**Product:** hand-held roller sheet bender for roofers

**Who and why**
- Roofers and sheet-metal fitters need to raise flanges on site, where a bench folder can't go. The flange may be any length, on a straight or gently curved edge.
- They roll the tool along the edge and lift it a little on each pass until the flange stands.

**What it must do**
- Raise flanges from 10 mm to at least 300 mm high, up to 90 degrees. More height is welcome if size and mass allow.
- Work steel, copper, zinc and aluminium sheet of 0.5 to 0.8 mm. The hardest case is 0.8 mm steel that yields at 300 MPa.
- Give the same crisp bend at every flange height.
- Need no more than 100 N from both hands together.
- Show the flange height on the tool, readable to 2 mm or finer.
- Change height and sheet thickness on site without tools.
- Hold its height setting against a 200 N push from the sheet.

**Size and mass**
- Fit a box of 600 × 240 × 110 mm inside, at any setting.
- No more than 4.5 kg.

**Use and care**
- Outdoors, in rain and dust, with gloves.
- Take no damage if the height setting is released while the tool hangs nose down.
- Wearing parts can be renewed in an ordinary repair workshop.

**Business**
- 1,500 a year.
- Middle-priced professional tool: cost matters, but not ahead of service life.
- We are a hand-tool maker with machining, fabrication and assembly. Regular suppliers cover casting, forging, sheet work, plastics and rubber, heat treatment, plating, painting and standard parts.

**Design reasoning**

**What the sheet asks for**

The hard case is 0.8 mm steel at 300 MPa. Its full plastic moment is 300 × 0.8² / 4 = 48 N mm for each millimetre of bend. I assume that about 250 mm yields at once, a little more than the tool's width, which makes 12 N m. With the grips' middle some 466 mm behind the bend line, that is about 26 N from both hands. Hand force isn't the difficulty. Reaching 300 mm over a flange with something slim enough to go above and below it is.

The bend needs a couple: one roller above the sheet at the bend line, and rollers below that push the flange up behind it. I use 6200 bearings, 30 mm outside and 9 mm wide, directly as rollers, one above and three below. Between the rounded corners the couple's arm is then about 25.7 mm.

One such head would carry all 12 N m, or about 470 N on each rod. Two heads, 122 mm apart, halve that to about 230 N and keep the tool square to the bend. A single lower bearing would leave an arm of under 8 mm and raise the force to about 780 N. At full reach that would put some 850 MPa into a 15 mm rod, so the lower stack stays at three.

**Holding rods that reach over a flange**

Each head has an upper and a lower rod, running back to a yoke with the grips behind it. The simple layout fixes the rods in the yoke and slides a light fence along them. Every flange, even a low one, would then be bent on rods about 400 mm long. With 230 N on each 15 mm rod, at a lever of 400 mm above and 374 mm below, FL³/3EI adds up to about 17 mm of opening between the rollers.

So the fence becomes a stiff carriage that holds all four rods and ties upper to lower. Only the length ahead of it bends freely. At a 50 mm flange that length gives about 0.05 mm. With the bushes and the rods behind them I estimate 0.3 mm in all, still to be tested. A 10 mm flange ends 10 mm behind the bend line, which shortens the couple's arm to about 9.3 mm and raises the load to about 640 N a head, but the carriage then holds the rods close behind.

At the top of the range the rods remain the limit. With a 350 mm flange the upper rod stands 356 mm ahead of its first bush: 230 N × 356 mm over a section modulus of 328 mm³ is 250 MPa. Toughened 42CrMo4 yields at 750 MPa or more, so a single load is no trouble; fatigue under the hard chrome has still to be worked out. But the two free lengths open the gap by about 13 mm. Rods of 20 mm would be 3.2 times as stiff, but would take the four from about 2.4 kg to 4.3 kg and the tool past 4.5 kg. I keep 15 mm for now, at the price of softer bends on high flanges. The box has length to spare, so I use it for 350 mm of reach.

**Setting the height**

The sheet's edge runs against four upright stacks of 625 bearings on the carriage. Five pairs of the same bearing carry the flange, with their tops level with the lower tip rollers. Flange height is then the distance from the upper roller's front face to the upright stacks, and both heads share it.

The carriage slides on eight dry bronze and PTFE bushes, two for each rod. Grease would collect dust. The closest pairs, on the lower rods, spread over 25.3 mm. At a friction of 0.1 even these alone would wedge only when the carriage is pushed more than 25.3 / (2 × 0.1), about 126 mm, off centre, and its ears end at 102.5 mm.

For low flanges the carriage has to swallow the tip rollers, so its bosses have 32 mm recesses. The lower recess is 30.2 mm deep and leaves too little of a 44 mm boss for two 10 mm bushes. The lower bosses therefore run on to 56 mm.

A circlip and a polyurethane buffer on each lower rod stop the carriage at 5 mm, with 2 mm still free behind the upper rollers. The yoke stops it at 350 mm. The scale is engraved on a narrow flat on each lower rod, below the running surface, so that the ticks don't scrape the bushes. It is read at the back of the lower boss.

Two knobs on the carriage press brass tips on the upper rods. At 1.5 N m an M6 stud gives about 1,250 N, and at a friction of 0.15 the pair holds some 375 N.

With the knobs slack and the tool nose down, the 0.75 kg carriage would run down the rods and could crush a finger against the tip rollers. So a rubber drag ring sits in a groove in each upper boss and grips the rod. I estimate that each presses with 37 N in all. At a friction of 0.2, as in the wet, the pair drags with about 15 N, twice the carriage's weight of 7.4 N. Dry, at 0.5, it is 37 N, which a hand still pushes at the carriage's middle. At the end of an ear, friction in the closest bushes could raise that to about 195 N, so the carriage should be pushed at the middle or evenly with both hands. The upper rods have no scale to wear the rings, and turning one to set the gap takes at most 0.14 N m more.

**Setting the gap**

A sliding bearing block at the tip would add parts just where the tool must be slim. Instead the upper roller's journal sits 0.45 mm off the rod's axis, so half a turn of the rod moves the gap from 0.3 to 1.2 mm.

The rod turns inside a handle tube that is fast in the yoke, so a twist of the hand doesn't reach the setting. A line on the rod meets a tick on the yoke for each 0.1 mm. Even the load of a 10 mm flange turns the rod with only 640 N × 0.45 mm, or 0.3 N m. A side knob through the yoke, tightened like those on the carriage, holds it with about 1.4 N m, and a shoulder screw keeps a slackened rod in place lengthwise.

**Making 1,500 a year**

The carriage would need a block of about 205 × 71 × 57 mm, 2.2 kg of aluminium, most of it cut to chips. Pressure dies cost too much at this volume, and their trapped gas spoils heat treatment. I choose gravity die casting in A356, heat treated to T6, for carriage and yoke. It asks for 2 degrees of draft, rounded edges and bores machined afterwards. Powder coat keeps the weather off.

The rods are turned from bar, ground, milled or engraved, and hard chromed. The handle tubes are turned from 6061-T6 bar, seat and rod bore in one chucking so that they run true. The grips are moulded in TPE. Bearings, bushes, drag rings, dowels, circlips, buffers, inserts, screws and knobs are bought.

**Putting it together**

1. Fit thread inserts, drag rings and bushes to the carriage, then the upright stacks on their dowels, then the support rollers.
2. Put circlip, buffer and bearings on each lower rod and feed the rods through the carriage from the front.
3. Fit inserts and handle tubes to the yoke, press the yoke onto the lower rods and drive the end screws.
4. Feed in the upper rods with their bearings from the front and fit the shoulder screws from behind.
5. Add knobs and grips, set both gaps and bend a test strip.

**Against the brief**

- Flange height: met for the setting, 5 to 350 mm. Raising the high ones in 0.8 mm steel isn't shown and waits for the stiffer rods described below.
- Bend to 90 degrees: in doubt. The user judges the angle, but at 90 degrees the upper rollers' flat front faces lie on the sheet and leave no room to overbend for springback. Before release they must taper toward the grips and sit on tilted axes, so that their front faces lean back from the sheet. How to keep that tilt when a rod is turned to set the gap has still to be worked out, then tested.
- Gently curved edges: to be tested.
- Sheet of 0.5 to 0.8 mm: met for gap, 0.3 to 1.2 mm.
- Same crisp bend at every height: missed. In 0.8 mm steel I estimate 0.9 mm of opening at a 100 mm flange and 16 mm at 350 mm. High flanges need more, lighter passes and come out rounder. Before release the rods must become tubes with solid ends: 20 mm outside and 13 mm inside weighs about the same, is 2.6 times as stiff and leaves room for the upper bushes above the sheet. Still to be worked out are the joint between tube and end, the shoulders behind the tip bearings, and the wider bushes, drag rings and bosses. The free lengths would still open by about 5 mm at 350 mm, so I ask the buyer how round a high bend may be.
- Hand force: to be tested. Bending takes about 26 N of the 100 N by calculation; rolling drag and the tool's own weight come on top.
- Height scale: met, 1 mm ticks.
- Setting without tools: met, by four knobs and the fingers. With gloves it is to be tested; if they slip on the smooth upper rods, these need a finger grip.
- Holding 200 N: about 375 N by calculation; to be tested, since it rests on friction.
- Box: met. The worst length is 526 mm, at the lowest flange, where the support rollers stand ahead of the tips. Width is about 209 mm and height 94 mm with the knobs slackened.
- Mass: met, about 3.8 kg.
- Rain and dust: to be tested. The roller faces are plain bearing steel and need an oily wipe. The bearings' metal shields don't keep water out, so sealed ones (2RS) of the same size must replace them.
- Release nose down: to be tested. By calculation the drag rings carry the carriage when the knobs are slack. If oil, wear or a jolt lets it fall, I estimate 2.2 kN on each buffer, taken by the circlips and not the bearings, and it can still crush a finger against the tip rollers. That hazard stays open until a finger guard or a second brake is designed.
- Renewing wearing parts: met for bearings, bushes, drag rings, buffers and grips, though the tip bearings are bonded and need warming and a puller, and the lower ones must come off before the buffers or lower bushes can. The lower rods are pressed into the yoke and are meant to stay there.
- Service life: not shown. Rod fatigue and the wear of bushes and rollers must be worked out and tested.
- Cost: not costed.

One more trade-off: the two gaps are set separately, so the heads agree only as well as the user sets them. A test strip shows it.

The model doesn't yet have the changes needed before release: it still has solid 15 mm rods, straight upper rollers and shielded bearings, and no finger guard or second brake.

design.py (build123d, millimetres) builds the pieces and their assembly, and ends with product, the parts list, where each made piece names the folder of its shop programs. Its other words: bodies: what moves as one, the first standing still; joins: how the copies of a body hold; joints: a tree, each at 0 in the pose drawn; after: joints that move first; holds_by: the pair that keeps a setting, or hand, or load; stops: copies that meet at the end of a range; order: each copy with the way it comes from, and how far; show: about six seconds of the product at work; stands: false if it is held, hung or bolted down; comes_out: pulls right out; yearly: how many are made in a year; spec: the ratings, loads, sizes and flows of such a product; tolerances: datums, sizes and fits that matter, by piece.

FILE: design.py
"""Twin-head hand roller sheet bender: flanges to 350 mm in sheet to 0.8 mm."""
import math

from build123d import *


# Layout: the rods run along y from the tip rollers' faces; heights count from the lower rods' axis
HEADS = (-61, 61)
TIP_BEARING = (10, 16.4, 30, 9)  # 6200-2Z: bore, inner ring, outside, width
SMALL_BEARING = (5, 8.5, 16, 5)  # 625-2Z
TIP_D, TIP_W = TIP_BEARING[2:]
SMALL_D, SMALL_W = SMALL_BEARING[2:]
LOWER_STACK, GUIDE_STACK, SUPPORT_STACK = 3, 3, 2
GAP_MIN, GAP_MAX, SHEET = 0.3, 1.2, 0.8  # roller gap, set by turning the upper rods
ECCENTRIC = (GAP_MAX - GAP_MIN) / 2
RISE = TIP_D + GAP_MIN + ECCENTRIC  # lower rod to upper rod
LEAST, REACH, FLANGE = 5, 350, 212  # lowest and highest flange, and the one that is set
DRAFT = 2  # of both castings
CHAMFER = 0.5

# Front stop: a circlip and a buffer on each lower rod, behind its rollers
CLIP_GROOVE, CLIP_SLOT, CLIP_T, CLIP_LAND = 14.3, 1.1, 1, 1.2  # DIN 471 15 x 1
CLIP_B, CLIP_LUG, CLIP_LUG_W, CLIP_GAP, CLIP_HOLE = 2.2, 3.6, 3.4, 3.3, 1.7
BUFFER_D, BUFFER_T = 24, 3
CLIP_Y = LOWER_STACK * TIP_W + CLIP_LAND
BUFFER_Y = CLIP_Y + CLIP_T

# Carriage: y from its front face
CARRIAGE_L, BRIDGE_L, PARTING_Y = 44, 24.5, 21.5
TAIL_D, TAIL_Y = 26, 56  # the lower bosses run on behind, for their second bush
BOSS_R, BLEND_R, EDGE_R = 20, 4, 1
EAR_X, EAR_FRONT_R, EAR_BACK_R = 102.5, 7, 2.5
BRIDGE_Z, WINDOW_Z = (-1.5, 35), (9, 29.5)
WINDOW_L, WINDOW_R, FLOOR_R = 20, 2, 1.5
HOOD_R, HOOD_Z = 19.5, 20  # the upper bosses end here, so that the sheet passes under them
LUG_W, LUG_H = 15, 6  # under the middle of the top ledge
GUIDE_X, GUIDE_Y = (-96, -24, 24, 96), 11
FENCE_Y = GUIDE_Y - SMALL_D / 2  # where the sheet's edge runs
CARRIAGE_Y = FLANGE - FENCE_Y
RECESS_D, RECESS_STOCK = 32, 1.2  # the recesses swallow the tip rollers and stay clear of them
STOP_Y = BUFFER_Y + BUFFER_T - (LEAST - FENCE_Y)  # the lower recesses' floor, which meets the buffers
RECESSES = ((RISE, TIP_W), (0, STOP_Y))  # height and depth
SUPPORT_X, SUPPORT_Z = (-85, -37, 0, 37, 85), (TIP_D - SMALL_D) / 2  # their tops are level with the lower rollers'
SUPPORT_BOSS_D = 11
SEAT_D, SEAT_H = 8, 1  # bears on the support rollers' inner rings only
SUPPORT_THREAD, SUPPORT_DEPTH = 5, 12  # M5
CENTRE_HOLE_D, CENTRE_HOLE_Y = 5, 17
CLAMP_Y = 29
BUSH_D, BUSH_L = 17, 10  # ISO 3547 wrapped bush in an H7 seat
FRONT_BUSHES = [(depth + CHAMFER, z) for z, depth in RECESSES]
BACK_BUSHES = [(CARRIAGE_L - BUSH_L, RISE), (TAIL_Y - BUSH_L, 0)]
DRAG_D, DRAG_W, DRAG_GROOVE = 18.4, 2, 2.6  # a rubber ring round each upper rod carries the carriage when its knobs are slack
DRAG_Y = FRONT_BUSHES[0][0] + BUSH_L + 1  # its groove, between the front bush and the clamp

# Guide rollers: each stack floats on a dowel, between a spacer and a shim
PIN_D, PIN_L, PIN_Z = SMALL_BEARING[0], 32, 1.5  # ISO 2338 h8: slides through the top ledge and the bearings
PIN_SEAT = PIN_D - 0.03  # H6: it is tight in the lower ledge only
PIN_PILOT = PIN_D - 0.2  # left under the seat: a shoulder for the pin, and a way in for a drift
PIN_SEAT_Z = PIN_Z + CHAMFER - (PIN_D - PIN_PILOT) / 2
SPACER_HOLE, SPACER_D, SPACER_L = 5.3, 10, 3
SHIM_D, SHIM_T = 10, 0.5  # DIN 988, keeps the top roller off the ledge
GUIDE_Z = WINDOW_Z[0] + (GUIDE_Y + SPACER_D / 2) * math.tan(math.radians(DRAFT)) + SPACER_L

# Yoke: y from its front face
YOKE_Y, YOKE_T = REACH - FENCE_Y + TAIL_Y, 15
CHEEK_R, FOOT_W, FOOT_H = 16.5, 14, 19
BAR_Z = (6, 25)
YOKE_BLEND_R, FOOT_R, YOKE_EDGE_R = 9, 5, 3
SOCKET_D, SOCKET_L = 14.5, 26  # H7: the lower rod is pressed in
SOCKET_BOSS_D, SOCKET_BOSS_Y = 25, 31  # round the socket, behind the foot
END_THREAD, END_L, END_DEPTH, END_HOLE, END_HEAD = 6, 16, 13, 6.6, 13.44  # ISO 10642 M6 that keeps the rod on the socket's floor
TUBE_SEAT, SPOT_D, SPOT_H = 19, 22, 0.5  # H7 for the handle tube, and a spot face for its shoulder
DIAL_R, DIAL_GROWTH, DIAL_DEPTH = 10, 2.5, 0.3  # a tick for each 0.1 of gap, longer as the gap grows
DIAL_GAPS = [tenth / 10 for tenth in range(round(10 * GAP_MIN), round(10 * GAP_MAX) + 1)]

# Handle tube: z from its nose. It is fast in the yoke and carries the grip; the upper rod turns inside it
TUBE_NOSE, TUBE_L = 4, 111
TUBE_D, TUBE_SEAT_D = 20.64, TUBE_SEAT + 0.04  # 13/16 inch bar; js7, tight in the yoke
TUBE_SEAT_L = TUBE_NOSE + YOKE_T - SPOT_H
TUBE_BORE, TUBE_DEPTH, TUBE_PILOT = 15.03, 60, 14.5  # closes to 15 as the tube is pressed in
TUBE_HOLLOW, WEB_HOLE, STUD_HOLE = 16, 5.5, 7
KEEPER_D, KEEPER_L, KEEPER_THREAD, KEEPER_THREAD_L, KEEPER_DEPTH = 5, 6, 4, 8, 10  # shoulder screw that keeps the rod on the tube's web
WEB_T = KEEPER_L - 0.2
TUBE_Y = YOKE_Y - TUBE_NOSE

# Rods: z from the tip
ROD_BORE = 15
ROD_D = ROD_BORE - 0.05  # f7 once it is chromed
JOURNAL_D = TIP_BEARING[0]  # j5 seat for bearing 6200, whose inner ring stands still
RELIEF_W, RELIEF_H = 1.1, 0.3
UPPER_ROD_L, LOWER_ROD_L = TUBE_Y + TUBE_DEPTH, YOKE_Y + SOCKET_L
ROD_END_D = SOCKET_D + 0.03  # js6, tight in the socket
INDEX_L, INDEX_DEPTH = 12, 0.25  # the line on the upper rod that is read on the yoke's ticks
FLAT_H, FLAT_END_D = 6.9, 9.5  # the scale lies on a flat, clear of the bushes' lining
FLAT_W = 2 * math.sqrt((ROD_D / 2) ** 2 - FLAT_H ** 2)
SCALE_ZERO = TAIL_Y - FENCE_Y  # the scale is read at the back of the carriage's lower boss
FLAT_Y = (SCALE_ZERO - FLAT_END_D / 2, YOKE_Y - CHAMFER)
TICK_DEPTH, TICKS = 0.15, {50: FLAT_W, 10: 3.5, 5: 2.5, 1: 1.5}  # length of each 50th, 10th, 5th and other tick
DOT_DEPTH, DOT_X, DOT_STEP = 0.5, 1.8, 2  # one, two and three dots mark the hundreds
DOTS = [100 * hundreds + DOT_STEP * (k + 1) for hundreds in range(REACH // 100 + 1) for k in range(hundreds)]
SCALE_TILT = 75  # from the top, outward

# Grip
GRIP_D, GRIP_L, GRIP_END_R, GRIP_GAP = 26, 96, 6, 0.5
GRIP_Y = YOKE_Y + YOKE_T + GRIP_GAP
GRIP_BORE, GRIP_DEPTH = 20, TUBE_Y + TUBE_L - GRIP_Y  # stretched over the handle tube
BEAD_AT, BEAD_W, BEAD_H = GRIP_DEPTH - 6, 3, 0.5  # a bead in the bore drops into a groove at the tube's tail
BEAD_GROOVE_D, VENT_D = GRIP_BORE - 2 * BEAD_H, 4  # the vent lets the air out as the grip goes on
COLLAR_D, COLLAR_L = 30, 4
RING_FIRST, RING_STEP, RINGS, RING_R = 41, 18, 3, 1.5

# Star knob and the steel thread that it runs in
KNOB_D, KNOB_H, KNOB_LOBES, HUB_D, HUB_H = 30, 21.5, 6, 13, 10
CAP_D, CAP_T = 10, 1.5  # pressed in over the stud
STUD_D, STUD_L = 6, 12.5  # M6
BRASS_D, BRASS_L = 4, 1.5  # the stud's tip, which spares the chrome
INSERT_D, INSERT_L = 8, 6  # solid insert, M6 inside and M8 x 1 outside

UP = (Align.CENTER, Align.CENTER, Align.MIN)
DOWN = (Align.CENTER, Align.CENTER, Align.MAX)


def across(y, way=-1):
    """The plane square to the rods at y, facing the tips (-1) or the grips (1)."""
    return Plane((0, y, 0), (-way, 0, 0), (0, way, 0))


def lean(gap):
    """Degrees from the top toward +x at which an upper rod's index line stands for this gap."""
    return math.degrees(math.asin(round((GAP_MIN + ECCENTRIC - gap) / ECCENTRIC, 6)))


def tick_length(mm):
    return next(length for step, length in TICKS.items() if mm % step == 0)


def scribed(length, depth):
    """What the engraver's point takes out of the plane z = 0, from the origin along +x."""
    with BuildPart() as groove:
        with BuildSketch(Plane.YZ):
            RegularPolygon(depth, 4)
        extrude(amount=length)
    return groove.part


def drafted(sketch, start, end, edge_r=0):
    """A front view drawn from y = start to y = end with the die's draft, its far edges rounded."""
    bodies = []
    for face in sketch.faces():
        with BuildPart() as body:
            extrude(face, abs(end - start))
            draft(body.faces() - body.faces().filter_by(Plane.XY), Plane.XY, DRAFT)
            if edge_r:
                fillet(body.edges().group_by(Axis.Z)[-1], edge_r)
        bodies.append(across(start, math.copysign(1, end - start)) * body.part)
    return bodies


def carriage_casting():
    """The carriage before it is machined."""
    with BuildSketch() as bosses:
        with Locations([(x, RISE / 2) for x in HEADS]):
            SlotCenterToCenter(RISE, 2 * BOSS_R, rotation=90)
    with BuildSketch() as outline:
        add(bosses.sketch)
        with Locations((0, sum(BRIDGE_Z) / 2)):
            Rectangle(2 * EAR_X, BRIDGE_Z[1] - BRIDGE_Z[0])
        fillet([v for v in outline.vertices() if abs(v.X) < EAR_X - 1 and round(v.Y, 2) in BRIDGE_Z], BLEND_R)
    with BuildSketch() as window:  # for the guide rollers and the sheet's edge
        with Locations((0, WINDOW_Z[1])):
            Rectangle(2 * (EAR_X + EAR_FRONT_R), WINDOW_Z[1] - HOOD_Z, align=(Align.CENTER, Align.MAX))
            Trapezoid(LUG_W, LUG_H, 65, rotation=180, align=(Align.CENTER, Align.MIN), mode=Mode.SUBTRACT)
        with Locations([(x, RISE) for x in HEADS]):
            Circle(HOOD_R, mode=Mode.SUBTRACT)
        with Locations((0, HOOD_Z)):
            Rectangle(2 * (EAR_X + EAR_FRONT_R), HOOD_Z - WINDOW_Z[0], align=(Align.CENTER, Align.MAX))
        with Locations([(x, SUPPORT_Z) for x in SUPPORT_X]):
            Circle(SUPPORT_BOSS_D / 2, mode=Mode.SUBTRACT)
        fillet(window.vertices(), WINDOW_R)
    with BuildPart() as back:
        add(drafted(outline.sketch, PARTING_Y, BRIDGE_L))
        ends = back.edges().group_by(Axis.Y)[-1].sort_by(Axis.X)
        fillet([ends[0], ends[-1]], EAR_BACK_R)
        fillet(back.edges().group_by(Axis.Y)[-1].filter_by_position(Axis.X, *HEADS), EDGE_R)
    with BuildPart() as casting:
        add(drafted(outline.sketch, PARTING_Y, 0))
        ends = casting.edges().group_by(Axis.Y)[0].sort_by(Axis.X)
        fillet([ends[0], ends[-1]], EAR_FRONT_R)
        add(drafted(window.sketch, 0, WINDOW_L, FLOOR_R), mode=Mode.SUBTRACT)
        fillet(casting.edges().group_by(Axis.Y)[0].filter_by_position(Axis.X, *HEADS), EDGE_R)
        add(back.part)
        add(drafted(bosses.sketch, PARTING_Y, CARRIAGE_L, EDGE_R))
        corners = casting.edges().filter_by(Axis.Z).filter_by_position(Axis.Y, BRIDGE_L - 0.1, BRIDGE_L + 0.1)
        fillet(corners.filter_by_position(Axis.X, -GUIDE_X[-1], GUIDE_X[-1]), FLOOR_R)
        with BuildSketch(mode=Mode.PRIVATE) as tails:
            with Locations([(x, 0) for x in HEADS]):
                Circle(TAIL_D / 2)
        add(drafted(tails.sketch, CARRIAGE_L, TAIL_Y, EDGE_R))
        fillet(casting.edges().filter_by_position(Axis.Y, CARRIAGE_L - 0.1, CARRIAGE_L + 0.1).filter_by(lambda edge: edge.is_closed), FLOOR_R)
        for z, depth in RECESSES:
            with BuildSketch(mode=Mode.PRIVATE) as cores:
                with Locations([(x, z) for x in HEADS]):
                    Circle(RECESS_D / 2 - RECESS_STOCK)
            add(drafted(cores.sketch, 0, depth - RECESS_STOCK, FLOOR_R), mode=Mode.SUBTRACT)
        with BuildSketch(mode=Mode.PRIVATE) as seats:  # for the support rollers' inner rings
            with Locations([(x, SUPPORT_Z) for x in SUPPORT_X]):
                Circle(SEAT_D / 2)
        add(drafted(seats.sketch, 0, -SEAT_H))
    return casting.part


def make_carriage():
    with BuildPart() as carriage:
        add(carriage_casting())
        for z, depth in RECESSES:
            with Locations(across(0)), Locations([(x, z) for x in HEADS]):
                CounterBoreHole(BUSH_D / 2, RECESS_D / 2, depth, TAIL_Y + 1)
        with Locations(across(DRAG_Y)), Locations([(x, RISE) for x in HEADS]):
            Cylinder(DRAG_D / 2, DRAG_GROOVE, align=DOWN, mode=Mode.SUBTRACT)
        with Locations(across(-SEAT_H)), Locations([(x, SUPPORT_Z) for x in SUPPORT_X]):
            Cylinder(SUPPORT_THREAD / 2, SUPPORT_DEPTH, align=DOWN, mode=Mode.SUBTRACT)
        with Locations([(x, GUIDE_Y, GUIDE_Z) for x in GUIDE_X]):
            Cylinder(PIN_D / 2, PIN_L, align=UP, mode=Mode.SUBTRACT)
            Cylinder(PIN_SEAT / 2, GUIDE_Z - PIN_SEAT_Z, align=DOWN, mode=Mode.SUBTRACT)
            Cylinder(PIN_PILOT / 2, PIN_L, align=DOWN, mode=Mode.SUBTRACT)
        with Locations((0, CENTRE_HOLE_Y, 0)):
            Hole(CENTRE_HOLE_D / 2, BRIDGE_Z[1] + 1)
        with Locations([(x, CLAMP_Y, RISE) for x in HEADS]):
            Cylinder(INSERT_D / 2, BOSS_R + 1, align=UP, mode=Mode.SUBTRACT)
    return carriage.part


def yoke_outline():
    x = HEADS[1]
    with BuildSketch() as outline:
        Polygon((0, BAR_Z[0]), (x - CHEEK_R, BAR_Z[0]), (x - CHEEK_R, FOOT_H - BOSS_R), (x - FOOT_W / 2, -BOSS_R), (x + FOOT_W / 2, -BOSS_R),
                (x + CHEEK_R, FOOT_H - BOSS_R), (x + CHEEK_R, RISE), (x, RISE), (x, BAR_Z[1]), (0, BAR_Z[1]), align=None)
        with Locations((x, RISE)):
            Circle(CHEEK_R)
        mirror(about=Plane.YZ)
        fillet([v for v in outline.vertices() if round(v.Y, 2) == BAR_Z[1]], YOKE_BLEND_R)
        fillet([v for v in outline.vertices() if round(v.Y, 2) <= BAR_Z[0]], FOOT_R)
    return outline.sketch


def yoke_casting():
    """The yoke before it is drilled; the die parts round the middle of its edge."""
    with BuildPart() as casting:
        for face in (0, YOKE_T):
            add(drafted(yoke_outline(), YOKE_T / 2, face, YOKE_EDGE_R))
        with BuildSketch(mode=Mode.PRIVATE) as bosses:
            with Locations([(x, 0) for x in HEADS]):
                Circle(SOCKET_BOSS_D / 2)
        add(drafted(bosses.sketch, YOKE_T / 2, SOCKET_BOSS_Y, YOKE_EDGE_R))
        fillet(casting.edges(Select.NEW), FLOOR_R)
    return casting.part


def make_yoke():
    upper, lower = [(x, RISE) for x in HEADS], [(x, 0) for x in HEADS]
    with BuildPart() as yoke:
        add(yoke_casting())
        with Locations(across(0)), Locations(lower):
            CounterSinkHole(SOCKET_D / 2, SOCKET_D / 2 + CHAMFER, SOCKET_L, 90)
        with Locations(across(SOCKET_BOSS_Y, 1)), Locations(lower):
            CounterSinkHole(END_HOLE / 2, END_HEAD / 2, SOCKET_BOSS_Y, 90)
        with Locations(across(YOKE_T, 1)), Locations(upper):
            CounterBoreHole(TUBE_SEAT / 2, SPOT_D / 2, SPOT_H, YOKE_T + 1)
        with Locations([Location((x, YOKE_T / 2, RISE), (0, math.copysign(90, x), 0)) for x in HEADS]):
            Cylinder(INSERT_D / 2, CHEEK_R + 1, align=UP, mode=Mode.SUBTRACT)
        add([across(0) * Pos(at) * Rot(Z=90 - lean(gap)) * Pos(X=DIAL_R) * scribed(DIAL_GROWTH * gap, DIAL_DEPTH) for at in upper for gap in DIAL_GAPS],
            mode=Mode.SUBTRACT)
    return yoke.part


def make_handle_tube():
    with BuildPart() as tube:
        Cylinder(TUBE_SEAT_D / 2, TUBE_SEAT_L, align=UP)
        with Locations((0, 0, TUBE_SEAT_L)):
            Cylinder(TUBE_D / 2, TUBE_L - TUBE_SEAT_L, align=UP)
        ends = tube.edges().filter_by(GeomType.CIRCLE).sort_by(Axis.Z)
        chamfer([ends[0], ends[-1]], CHAMFER)
        add(groove(BEAD_GROOVE_D, GRIP_Y - TUBE_Y + BEAD_AT - BEAD_W / 2, BEAD_W), mode=Mode.SUBTRACT)
        with Locations(-Plane.XY):
            CounterBoreHole(TUBE_PILOT / 2, TUBE_BORE / 2, TUBE_DEPTH - CHAMFER, TUBE_DEPTH)
        with Locations((0, 0, TUBE_L)):
            CounterBoreHole(WEB_HOLE / 2, TUBE_HOLLOW / 2, TUBE_L - TUBE_DEPTH - WEB_T)
        with Locations(Location((0, 0, TUBE_NOSE + YOKE_T / 2), (0, 90, 0))):  # for the side knob's stud
            Cylinder(STUD_HOLE / 2, TUBE_D, align=UP, mode=Mode.SUBTRACT)
    return tube.part


def groove(floor_d, start, width):
    """What a grooving tool takes from a rod or tube."""
    with BuildPart() as ring:
        with BuildSketch(Plane.XY.offset(start)):
            Circle(TUBE_D)
            Circle(floor_d / 2, mode=Mode.SUBTRACT)
        extrude(amount=width)
    return ring.part


def journal(length):
    """A bearing seat with its lead-in and the relief at the shoulder."""
    with BuildPart() as seat:
        Cylinder(JOURNAL_D / 2, length - RELIEF_W, align=UP)
        chamfer(seat.edges().sort_by(Axis.Z)[0], CHAMFER)
        with Locations((0, 0, length)):
            Cylinder(JOURNAL_D / 2 - RELIEF_H, RELIEF_W, align=DOWN)
    return seat.part


def make_upper_rod():
    with BuildPart() as rod:
        with Locations((0, 0, TIP_W)):
            Cylinder(ROD_D / 2, UPPER_ROD_L - TIP_W, align=UP)
        chamfer(rod.edges().sort_by(Axis.Z)[-1], 2 * CHAMFER)
        with Locations((ECCENTRIC, 0, 0)):
            add(journal(TIP_W))
        with Locations((0, 0, UPPER_ROD_L)):
            Hole(KEEPER_THREAD / 2, KEEPER_DEPTH)
        with Locations(Plane((0, -ROD_D / 2, TUBE_Y - INDEX_L), (0, 0, 1), (0, -1, 0))):  # a quarter turn from the eccentric's high side
            add(scribed(INDEX_L, INDEX_DEPTH), mode=Mode.SUBTRACT)
    return rod.part


def make_lower_rod():
    seat_l = LOWER_STACK * TIP_W
    flat = across(FLAT_H, 1)  # its y runs along the rod
    with BuildPart() as rod:
        add(journal(seat_l))
        with Locations((0, 0, seat_l)):
            Cylinder(ROD_D / 2, YOKE_Y - seat_l, align=UP)
        with Locations((0, 0, YOKE_Y)):
            Cylinder(ROD_END_D / 2, SOCKET_L, align=UP)
        chamfer(rod.edges().sort_by(Axis.Z)[-1], 2 * CHAMFER)
        add(groove(CLIP_GROOVE, CLIP_Y, CLIP_SLOT), mode=Mode.SUBTRACT)
        with Locations((0, 0, LOWER_ROD_L)):
            Hole(END_THREAD / 2, END_DEPTH)
        with BuildSketch(flat):
            with Locations((0, sum(FLAT_Y) / 2)):
                SlotOverall(FLAT_Y[1] - FLAT_Y[0], FLAT_END_D, rotation=90)
        extrude(amount=1, mode=Mode.SUBTRACT)
        add([flat * Pos(-FLAT_W / 2, SCALE_ZERO + mm) * scribed(tick_length(mm), TICK_DEPTH) for mm in range(REACH)], mode=Mode.SUBTRACT)
        with Locations(flat), Locations([(DOT_X, SCALE_ZERO + mm) for mm in DOTS]):
            Cone(0, DOT_DEPTH, DOT_DEPTH, align=DOWN, mode=Mode.SUBTRACT)
    return rod.part


def make_grip():
    with BuildPart() as grip:
        with BuildSketch(Plane.XZ) as section:
            Rectangle(GRIP_D / 2, GRIP_L, align=Align.MIN)
            fillet(section.vertices().group_by(Axis.Y)[-1].sort_by(Axis.X)[-1], GRIP_END_R)
            Rectangle(COLLAR_D / 2, COLLAR_L, align=Align.MIN)
            fillet(section.vertices().filter_by_position(Axis.Y, 0, COLLAR_L).filter_by_position(Axis.X, 1, COLLAR_D), 0.9)
            with Locations([(GRIP_D / 2 + RING_R / 3, RING_FIRST + k * RING_STEP) for k in range(RINGS)]):
                Circle(RING_R, mode=Mode.SUBTRACT)
            Rectangle(GRIP_BORE / 2, GRIP_DEPTH, align=Align.MIN, mode=Mode.SUBTRACT)
            Rectangle(VENT_D / 2, GRIP_L, align=Align.MIN, mode=Mode.SUBTRACT)
            with Locations((GRIP_BORE / 2 - BEAD_H + BEAD_W / 2, BEAD_AT)):
                Circle(BEAD_W / 2)
        revolve(axis=Axis.Z)
    return grip.part


# Bought parts
def make_inner_ring(bore, ring, outside, width):
    with BuildPart() as inner:
        Cylinder(ring / 2, width, align=UP)
        Hole(bore / 2)
    return inner.part


def make_outer_ring(bore, ring, outside, width):
    with BuildPart() as outer:  # shields, balls and cage are drawn as one with it
        Cylinder(outside / 2, width, align=UP)
        fillet(outer.edges().filter_by(GeomType.CIRCLE), outside / 45)
        with Locations((0, 0, 0), (0, 0, width)):
            Cylinder(0.41 * outside, 0.6, mode=Mode.SUBTRACT)
            Cylinder(0.32 * outside, 1.2, mode=Mode.SUBTRACT)  # the step pressed in each shield
        Hole(ring / 2 + 0.05)
    return outer.part


def make_bush():
    with BuildPart() as bush:
        Cylinder(BUSH_D / 2, BUSH_L, align=UP)
        chamfer(bush.edges().filter_by(GeomType.CIRCLE), 0.3)
        Hole(ROD_BORE / 2)
    return bush.part


def make_knob():
    with BuildPart() as knob:
        with BuildSketch(Plane.XY.offset(HUB_H)) as star:
            Circle(KNOB_D / 2)
            with PolarLocations(0.75 * KNOB_D, KNOB_LOBES):
                Circle(0.33 * KNOB_D, mode=Mode.SUBTRACT)
            fillet(star.vertices(), 1.5)
        extrude(amount=KNOB_H - HUB_H)
        with BuildSketch(Plane.XZ):
            Polygon((0, HUB_H), (HUB_D / 2, HUB_H), (KNOB_D / 2 + 1, HUB_H + 1.5), (KNOB_D / 2 + 1, KNOB_H - 2.5), (CAP_D / 2 + 2, KNOB_H), (0, KNOB_H), align=None)
        revolve(axis=Axis.Z, mode=Mode.INTERSECT)
        Cylinder(HUB_D / 2, HUB_H, align=UP)
        Hole(STUD_D / 2)
        with Locations((0, 0, KNOB_H)):
            Hole(CAP_D / 2, CAP_T)
    return knob.part


def make_stud():
    with BuildPart() as stud:
        with Locations((0, 0, -STUD_L)):
            Cylinder(STUD_D / 2, STUD_L + KNOB_H - CAP_T, align=UP)
        chamfer(stud.edges().sort_by(Axis.Z)[0], 0.6)
    return stud.part


def make_stud_tip():
    with BuildPart() as tip:  # its shank in the stud is left out
        with Locations((0, 0, -STUD_L)):
            Cylinder(BRASS_D / 2, BRASS_L, align=DOWN)
    return tip.part


def make_cap():
    with BuildPart() as cap:
        with Locations((0, 0, KNOB_H)):
            Cylinder(CAP_D / 2, CAP_T, align=DOWN)
    return cap.part


def hex_socket(top, key, depth):
    with BuildPart() as socket:
        with BuildSketch(Plane.XY.offset(top)):
            RegularPolygon(key / 2, 6, major_radius=False)
        extrude(amount=-depth)
    return socket.part


def make_button_screw(d, length, head_d, head_h, key):
    """ISO 7380."""
    with BuildPart() as screw:
        with BuildSketch(Plane.XZ):
            with BuildLine():
                Polyline((0.2 * head_d, head_h), (0, head_h), (0, -length), (d / 2 - 0.6, -length), (d / 2, 0.6 - length), (d / 2, 0), (head_d / 2, 0), (head_d / 2, 0.4))
                RadiusArc((head_d / 2, 0.4), (0.2 * head_d, head_h), -0.55 * head_d)
            make_face()
        revolve(axis=Axis.Z)
        add(hex_socket(head_h, key, 0.6 * head_h), mode=Mode.SUBTRACT)
    return screw.part


def make_countersunk_screw(d, length, head_d, key):
    """ISO 10642."""
    with BuildPart() as screw:
        Cylinder(d / 2, length, align=DOWN)
        chamfer(screw.edges().sort_by(Axis.Z)[0], 0.6)
        Cone(d / 2, head_d / 2, (head_d - d) / 2, align=DOWN)
        add(hex_socket(0, key, 0.4 * d), mode=Mode.SUBTRACT)
    return screw.part


def make_shoulder_screw(head_d, head_h, key, neck_d, neck_l):
    with BuildPart() as screw:
        Cylinder(KEEPER_D / 2, KEEPER_L, align=UP)
        Cylinder(neck_d / 2, neck_l, align=DOWN)
        with Locations((0, 0, -KEEPER_THREAD_L)):
            Cylinder(KEEPER_THREAD / 2, KEEPER_THREAD_L - neck_l, align=UP)
        with Locations((0, 0, KEEPER_L)):
            Cylinder(head_d / 2, head_h, align=UP)
        ends = screw.edges().sort_by(Axis.Z)
        chamfer([ends[0], ends[-1]], 0.4)
        add(hex_socket(KEEPER_L + head_h, key, head_h / 2), mode=Mode.SUBTRACT)
    return screw.part


def make_dowel():
    with BuildPart() as dowel:
        Cylinder(PIN_D / 2, PIN_L, align=UP)
        chamfer(dowel.edges().filter_by(GeomType.CIRCLE), CHAMFER)
    return dowel.part


def make_circlip():
    inner, lug_x = CLIP_GROOVE / 2, (CLIP_GAP + CLIP_LUG_W) / 2
    with BuildPart() as clip:
        with BuildSketch():
            with Locations((0, 0.2 * CLIP_B)):  # the ring thins toward its lugs
                Circle(inner + 0.8 * CLIP_B)
            Rectangle(CLIP_GAP + 2 * CLIP_LUG_W, inner + CLIP_LUG, align=(Align.CENTER, Align.MAX))
            Circle(inner + CLIP_LUG, mode=Mode.INTERSECT)
            Circle(inner, mode=Mode.SUBTRACT)
            Rectangle(CLIP_GAP, inner + CLIP_LUG, align=(Align.CENTER, Align.MAX), mode=Mode.SUBTRACT)
            with Locations([(x, -math.sqrt((inner + CLIP_LUG - CLIP_HOLE) ** 2 - x ** 2)) for x in (-lug_x, lug_x)]):
                Circle(CLIP_HOLE / 2, mode=Mode.SUBTRACT)
        extrude(amount=CLIP_T)
    return clip.part


def make_washer(hole, outside, thickness):
    """A plain ring: shim, spacer, buffer, drag ring or thread insert."""
    with BuildPart() as washer:
        Cylinder(outside / 2, thickness, align=UP)
        Hole(hole / 2)
    return washer.part


# Places
BACK, FRONT = Rot(X=-90), Rot(X=90)  # a piece's z toward the grips, or toward the tips
FRAME = Pos(Z=BOSS_R)
SLIDE = FRAME * Pos(Y=CARRIAGE_Y)
LOWER_RODS = [FRAME * Pos(X=x) * BACK * Rot(Z=180 + math.copysign(SCALE_TILT, x)) for x in HEADS]
UPPER_RODS = [FRAME * Pos(x, 0, RISE) * BACK * Rot(Z=lean(SHEET)) for x in HEADS]
HANDLES = [FRAME * Pos(x, 0, RISE) * BACK * Rot(Z=180 * (x < 0)) for x in HEADS]
GUIDES = [SLIDE * Pos(x, GUIDE_Y, GUIDE_Z) for x in GUIDE_X]
SUPPORTS = [SLIDE * Pos(x, -SEAT_H, SUPPORT_Z) * FRONT for x in SUPPORT_X]
TIP_PLACES = [at * Pos(X=ECCENTRIC) for at in UPPER_RODS] + [at * Pos(Z=k * TIP_W) for at in LOWER_RODS for k in range(LOWER_STACK)]
GUIDE_PLACES = [at * Pos(Z=k * SMALL_W) for at in GUIDES for k in range(GUIDE_STACK)]
SUPPORT_PLACES = [at * Pos(Z=k * SMALL_W) for at in SUPPORTS for k in range(SUPPORT_STACK)]
BUSHES = [SLIDE * Pos(x, y, z) * BACK for y, z in FRONT_BUSHES + BACK_BUSHES for x in HEADS]
DRAG_PLACES = [SLIDE * Pos(x, DRAG_Y, RISE) * BACK for x in HEADS]
DEPTH_CLAMPS = [SLIDE * Pos(x, CLAMP_Y, RISE) for x in HEADS]  # on the upper rods' axes, z toward the knob
GAP_CLAMPS = [FRAME * Pos(x, YOKE_Y + YOKE_T / 2, RISE) * Rot(Y=math.copysign(90, x)) for x in HEADS]
DEPTH_KNOBS, GAP_KNOBS = [[at * Pos(Z=ROD_D / 2 + BRASS_L + STUD_L) for at in clamps] for clamps in (DEPTH_CLAMPS, GAP_CLAMPS)]
INSERTS = [at * Pos(Z=r - CHAMFER - INSERT_L) for clamps, r in ((DEPTH_CLAMPS, HOOD_R), (GAP_CLAMPS, CHEEK_R)) for at in clamps]

if __name__ == "__main__":
    upper_rod, lower_rod, handle_tube, grip = make_upper_rod(), make_lower_rod(), make_handle_tube(), make_grip()
    tip_inner, tip_outer = make_inner_ring(*TIP_BEARING), make_outer_ring(*TIP_BEARING)
    small_inner, small_outer = make_inner_ring(*SMALL_BEARING), make_outer_ring(*SMALL_BEARING)
    knob, cap, stud, stud_tip, insert = make_knob(), make_cap(), make_stud(), make_stud_tip(), make_washer(STUD_D, INSERT_D, INSERT_L)
    dowel, spacer, shim = make_dowel(), make_washer(SPACER_HOLE, SPACER_D, SPACER_L), make_washer(PIN_D + 0.06, SHIM_D, SHIM_T)
    bush, circlip, buffer = make_bush(), make_circlip(), make_washer(ROD_D, BUFFER_D, BUFFER_T)
    drag_ring = make_washer(ROD_D, DRAG_D, DRAG_W)  # drawn as it is squeezed between rod and groove
    support_screw, keeper = make_button_screw(SUPPORT_THREAD, 20, 9.5, 2.75, 3), make_shoulder_screw(9, 4, 2.5, 3, 2)
    end_screw = make_countersunk_screw(END_THREAD, END_L, END_HEAD, 4)
    assembly = Compound(children=[
        FRAME * Pos(Y=YOKE_Y) * make_yoke(),  # Yoke-1
        SLIDE * make_carriage(),  # Carriage-1
        *[at * lower_rod for at in LOWER_RODS],  # Lower rod
        *[at * upper_rod for at in UPPER_RODS],  # Upper rod
        *[at * Pos(Z=TUBE_Y) * handle_tube for at in HANDLES],  # Handle tube
        *[at * Pos(Z=GRIP_Y) * grip for at in HANDLES],  # Grip
        *[at * Pos(Z=UPPER_ROD_L) * keeper for at in UPPER_RODS],  # Keeper screw
        *[at * Pos(Z=YOKE_Y + SOCKET_BOSS_Y) * end_screw for at in LOWER_RODS],  # End screw
        *[at * Pos(Z=CLIP_Y) * circlip for at in LOWER_RODS],  # Circlip
        *[at * Pos(Z=BUFFER_Y) * buffer for at in LOWER_RODS],  # Buffer
        *[at * tip_inner for at in TIP_PLACES],  # Tip inner ring
        *[at * tip_outer for at in TIP_PLACES],  # Tip roller
        *[at * bush for at in BUSHES],  # Bush
        *[at * drag_ring for at in DRAG_PLACES],  # Drag ring
        *[SLIDE * Pos(x, GUIDE_Y, PIN_Z) * dowel for x in GUIDE_X],  # Guide pin
        *[at * Pos(Z=-SPACER_L) * spacer for at in GUIDES],  # Spacer
        *[at * small_inner for at in GUIDE_PLACES],  # Guide inner ring
        *[at * small_outer for at in GUIDE_PLACES],  # Guide roller
        *[at * Pos(Z=GUIDE_STACK * SMALL_W) * shim for at in GUIDES],  # Shim
        *[at * small_inner for at in SUPPORT_PLACES],  # Support inner ring
        *[at * small_outer for at in SUPPORT_PLACES],  # Support roller
        *[at * Pos(Z=SUPPORT_STACK * SMALL_W) * support_screw for at in SUPPORTS],  # Support screw
        *[at * insert for at in INSERTS],  # Thread insert
        *[at * knob for at in DEPTH_KNOBS],  # Depth knob
        *[at * stud for at in DEPTH_KNOBS],  # Depth knob stud
        *[at * stud_tip for at in DEPTH_KNOBS],  # Depth knob tip
        *[at * cap for at in DEPTH_KNOBS],  # Depth knob cap
        *[at * knob for at in GAP_KNOBS],  # Gap knob
        *[at * stud for at in GAP_KNOBS],  # Gap knob stud
        *[at * stud_tip for at in GAP_KNOBS],  # Gap knob tip
        *[at * cap for at in GAP_KNOBS],  # Gap knob cap
    ])


def copies(piece, count):
    return [f"{piece}-{k + 1}" for k in range(count)]


def axis_of(at):
    return {"at": list(at.position), "axis": list(at.z_axis.direction)}


def bearing(kind, n):
    return [f"{kind} inner ring-{n}", f"{kind} roller-{n}"]


def thread(male, d, end):
    return {"male": male, "d": d, "pitch": 1, "from": [0, 0, 0], "to": [0, 0, end]}


def knob_pieces(job):
    unit = f"star knob {KNOB_D}, six lobes, M{STUD_D}x{STUD_L + BRASS_L:g} stud with brass tip"
    return {f"{job} knob": {"bought": unit, "material": "pa6, glass-filled", "finish": "black plastic", "grams": 8},
            f"{job} knob cap": {"bought": unit, "material": "pa6", "finish": "#c8203a plastic", "grams": 0.2},
            f"{job} knob stud": {"bought": unit, "material": "zinc steel", "finish": "zinc steel", "grams": 7, "threads": [thread(True, STUD_D, -STUD_L)]},
            f"{job} knob tip": {"bought": unit, "material": "brass", "finish": "brass", "grams": 0.2}}


def knob_unit(job, n):
    return [f"{job} knob{part}-{n}" for part in ("", " stud", " tip", " cap")]


def put(names, way, travel):
    return {"put": names, "from": way, "travel": travel}


SIDES = ("left", "right")
KNOBS = [(job, n, at, on) for job, places, on in (("Depth", DEPTH_KNOBS, "carriage"), ("Gap", GAP_KNOBS, "frame")) for n, at in enumerate(places, 1)]
LOOSE = 180  # degrees by which a knob is slackened
DEPTH_FREE = {"Depth knob 1": LOOSE, "Depth knob 2": LOOSE}
TIP_RODS = copies("Upper rod", 2) + [rod for rod in copies("Lower rod", 2) for _ in range(LOWER_STACK)]
ROLLERS = [  # kind, number, place, the body that carries it, and its diameter, signed as a passing sheet turns it
    *[("Tip", n, at, f"{SIDES[n - 1]} upper rod", -TIP_D) for n, at in enumerate(TIP_PLACES[:2], 1)],
    *[("Tip", n, at, "frame", TIP_D) for n, at in enumerate(TIP_PLACES[2:], 3)],
    *[("Guide", n, at, "carriage", SMALL_D) for n, at in enumerate(GUIDE_PLACES, 1)],
    *[("Support", n, at, "carriage", -SMALL_D) for n, at in enumerate(SUPPORT_PLACES, 1)],
]
TO_TIPS, TO_GRIPS = [0, -1, 0], [0, 1, 0]


def rod_steps(rod, *fittings):
    """A rod takes its fittings and bearings aside, then goes through the carriage from the front."""
    bearings = [put(bearing("Tip", n), TO_TIPS, 30) for n in range(len(TIP_RODS), 0, -1) if TIP_RODS[n - 1] == rod]
    return [{"group": rod, "steps": [{"put": [rod]}, *fittings, *bearings]}, put([f"@{rod}"], TO_TIPS, UPPER_ROD_L + 10)]


def rolled(mm):
    """How far each roller turns along so much of the sheet's edge."""
    return {f"{kind} roller {n}": round(math.degrees(2 * mm / d)) for kind, n, _, _, d in ROLLERS}


product = {
    "name": "Twin-head roller sheet bender",
    "yearly": 1500,
    "pieces": {
        "Carriage": {"folder": "carriage", "material": "aluminium A356", "finish": "#ffb000 paint"},
        "Yoke": {"folder": "yoke", "material": "aluminium A356", "finish": "black paint"},
        "Upper rod": {"folder": "upper_rod", "material": "alloy steel 42CrMo4", "finish": "chrome"},
        "Lower rod": {"folder": "lower_rod", "material": "alloy steel 42CrMo4", "finish": "chrome"},
        "Handle tube": {"folder": "handle_tube", "material": "aluminium 6061-T6", "finish": "aluminium"},
        "Grip": {"folder": "grip", "material": "TPE", "finish": "black rubber"},
        "Tip inner ring": {"bought": "BEARING 6200"},
        "Tip roller": {"bought": "BEARING 6200"},
        "Guide inner ring": {"bought": "BEARING 625"},
        "Guide roller": {"bought": "BEARING 625"},
        "Support inner ring": {"bought": "BEARING 625"},
        "Support roller": {"bought": "BEARING 625"},
        "Support screw": {"bought": "ISO7380 M5x20", "finish": "zinc steel"},  # 2 N m, with medium threadlocker
        "End screw": {"bought": "ISO10642 M6x16", "finish": "zinc steel"},  # 5 N m, with medium threadlocker
        "Keeper screw": {"bought": "shoulder screw 5 x 6, M4, 12.9", "material": "alloy steel 12.9", "finish": "blackened steel", "grams": 3.4,  # with medium threadlocker
                         "threads": [{"male": True, "d": KEEPER_THREAD, "pitch": 0.7, "from": [0, 0, -2], "to": [0, 0, -KEEPER_THREAD_L]}]},
        "Circlip": {"bought": "shaft circlip DIN 471 15 x 1, groove 14.3 x 1.1", "material": "spring steel", "finish": "blackened spring steel", "grams": 0.7},
        "Buffer": {"bought": "rubber washer 14 x 24 x 3, polyurethane 90 Shore A", "material": "rubber PU", "finish": "black rubber", "grams": 1},
        "Guide pin": {"bought": "ISO2338 5x32", "finish": "stainless steel"},
        "Spacer": {"bought": "aluminium round spacer M5 x 3, plain, outside 10", "material": "aluminium", "finish": "plain aluminium", "grams": 0.5},
        "Thread insert": {"bought": "thin-wall threaded insert M6, M8x1 outside, 6 long, pre-coated with threadlocker", "material": "stainless steel 303",
                          "finish": "stainless steel", "grams": 1,
                          "threads": [thread(True, INSERT_D, INSERT_L), thread(False, STUD_D, INSERT_L)]},
        "Shim": {"bought": "shim ring 5 x 10 x 0.5, steel, DIN 988", "material": "steel strip, cold rolled", "finish": "steel", "grams": 0.23},
        "Drag ring": {"bought": "O-ring 15 x 2, NBR 70 Shore A", "material": "rubber NBR", "finish": "black rubber", "grams": 0.2},
        "Bush": {"bought": "wrapped composite bush 15 x 17 x 10", "material": "mild steel strip with sintered bronze and PTFE lining", "finish": "bronze", "grams": 3.8},
        **knob_pieces("Depth"),
        **knob_pieces("Gap"),
    },
    "bodies": {
        "frame": ["Yoke-1", *copies("Lower rod", 2), *copies("Handle tube", 2), *copies("Grip", 2)],
        "carriage": ["Carriage-1", *copies("Bush", len(BUSHES)), *copies("Thread insert", 2), *copies("Guide pin", 4), *copies("Guide inner ring", len(GUIDE_PLACES)),
                     *copies("Drag ring", 2), *copies("Spacer", 4), *copies("Shim", 4), *copies("Support screw", 5), *copies("Support inner ring", len(SUPPORT_PLACES))],
        **{f"{side} upper rod": [f"Upper rod-{n}", f"Keeper screw-{n}", f"Tip inner ring-{n}"] for n, side in enumerate(SIDES, 1)},
        **{f"{job} knob {n}": knob_unit(job, n) for job, n, _, _ in KNOBS},
        **{f"{kind} roller {n}": [f"{kind} roller-{n}"] for kind, n, *_ in ROLLERS},
    },
    "joins": [
        *[[name, "Carriage-1", "press"] for name in copies("Bush", len(BUSHES)) + copies("Guide pin", 4)],
        *[[name, "Yoke-1", "press"] for name in copies("Lower rod", 2) + copies("Handle tube", 2)],
        *[[f"Tip inner ring-{n}", rod, how] for n, rod in enumerate(TIP_RODS, 1) for how in ("press", "glue")],  # pressed on with retaining compound
        *[[f"Circlip-{n}", f"Lower rod-{n}", "snap"] for n in (1, 2)],
        *[[f"Drag ring-{n}", "Carriage-1", "snap"] for n in (1, 2)],  # springs out into its groove
        *[[f"Grip-{n}", f"Handle tube-{n}", "press"] for n in (1, 2)],  # stretched on until the bead drops in
        *[[f"Buffer-{n}", f"Lower rod-{n}", "press"] for n in (1, 2)],  # drawn as it is stretched on
    ],
    "joints": [
        {"name": "depth", "type": "slide", "on": "frame", "moves": "carriage", "at": [HEADS[0], CARRIAGE_Y + CLAMP_Y, BOSS_R + RISE], "axis": TO_GRIPS,
         "range": [LEAST - FLANGE, REACH - FLANGE], "after": DEPTH_FREE, "holds_by": ["Depth knob tip-1", "Upper rod-1"]},
        *[{"name": f"{side} gap", "type": "hinge", "on": "frame", "moves": f"{side} upper rod", **axis_of(UPPER_RODS[n - 1]),
           "after": {f"Depth knob {n}": LOOSE, f"Gap knob {n}": LOOSE}, "holds_by": [f"Gap knob tip-{n}", f"Upper rod-{n}"]} for n, side in enumerate(SIDES, 1)],
        *[{"name": f"{job} knob {n}", "type": "screw", "on": on, "moves": f"{job} knob {n}", **axis_of(at), "pitch": 1, "range": [0, 360 * STUD_L], "comes_out": True}
          for job, n, at, on in KNOBS],
        *[{"name": f"{kind} roller {n}", "type": "hinge", "on": on, "moves": f"{kind} roller {n}", **axis_of(at)} for kind, n, at, on, _ in ROLLERS],
    ],
    "stops": [{"joint": "depth", "at": LEAST - FLANGE, "between": ["Carriage-1", "Buffer-1"]},
              {"joint": "depth", "at": REACH - FLANGE, "between": ["Carriage-1", "Yoke-1"]}],
    "order": [
        {"put": ["Carriage-1"]},
        put(copies("Thread insert", 2), [0, 0, 1], 10),
        put(copies("Drag ring", 2), TO_TIPS, 25),
        put(copies("Bush", len(BUSHES))[:4], TO_TIPS, 45),
        put(copies("Bush", len(BUSHES))[4:], TO_GRIPS, 15),
        put(copies("Spacer", 4), TO_TIPS, 25),
        *[put([name for p in range(4) for name in bearing("Guide", p * GUIDE_STACK + k + 1)], TO_TIPS, 25) for k in range(GUIDE_STACK)],
        put(copies("Shim", 4), TO_TIPS, 25),
        put(copies("Guide pin", 4), [0, 0, 1], 40),
        *[put([name for p in range(5) for name in bearing("Support", p * SUPPORT_STACK + k + 1)], TO_TIPS, 15) for k in range(SUPPORT_STACK)],
        put(copies("Support screw", 5), TO_TIPS, 25),
        *[step for n in (1, 2) for step in rod_steps(f"Lower rod-{n}", put([f"Circlip-{n}"], TO_TIPS, 35), put([f"Buffer-{n}"], TO_GRIPS, LOWER_ROD_L))],
        {"group": "yoke", "steps": [{"put": ["Yoke-1"]}, put(["Thread insert-3"], [-1, 0, 0], 10), put(["Thread insert-4"], [1, 0, 0], 10),
                                    put(copies("Handle tube", 2), TO_GRIPS, 25)]},
        put(["@yoke"], TO_GRIPS, 35),  # a fixture holds the lower rods by their flats, scales outward
        put(copies("End screw", 2), TO_GRIPS, 20),
        *[step for rod in copies("Upper rod", 2) for step in rod_steps(rod)],
        put(copies("Keeper screw", 2), TO_GRIPS, 65),
        *[put(knob_unit(job, n), list(at.z_axis.direction), 20) for job, n, at, _ in KNOBS],
        put(copies("Grip", 2), TO_GRIPS, GRIP_L),
    ],
    "show": [
        {"move": DEPTH_FREE, "seconds": 0.6},
        {"move": {"depth": REACH - FLANGE}, "seconds": 1},
        {"move": {"depth": 40 - FLANGE}, "seconds": 1.6},
        {"move": dict.fromkeys(DEPTH_FREE, 0), "seconds": 0.6},
        {"move": rolled(150), "seconds": 1.3},
        {"move": rolled(0), "seconds": 1.3},
    ],
    "stands": False,
    "tolerances": {  # the press fits
        "Handle tube": {"features": [{"at": [0, 0, TUBE_SEAT_L / 2], "d": TUBE_SEAT_D, "size": "js7"}]},
        "Lower rod": {"features": [{"at": [0, 0, YOKE_Y + SOCKET_L / 2], "d": ROD_END_D, "size": "js6"}]},
        "Carriage": {"features": [{"at": [x, GUIDE_Y, (PIN_SEAT_Z + WINDOW_Z[0]) / 2], "d": PIN_SEAT, "size": "H6"} for x in GUIDE_X]},
    },
    "spec": {
        "size": [210, 500, 95],
        "grams": 3800,
        "work": [{"drive": "depth", "by": "hand", "out": "depth", "travel": REACH - LEAST}],
        "loads": [  # 100 N by two hands; 0.8 mm steel yielding over the lower rollers' width; the sheet's edge on the fence
            *[{"on": grip, "newtons": 50, "way": [0, 0, 1]} for grip in copies("Grip", 2)],
            {"on": "Tip roller-1", "newtons": 230, "way": [0, 0, 1]},
            {"on": f"Tip roller-{2 + LOWER_STACK}", "newtons": 230, "way": [0, 0, -1]},
            {"joint": "depth", "newtons": 200},
        ],
        "mates": [["Upper rod-1", "shaft seat 6200"], ["Lower rod-1", "shaft seat 6200"]],
    },
}
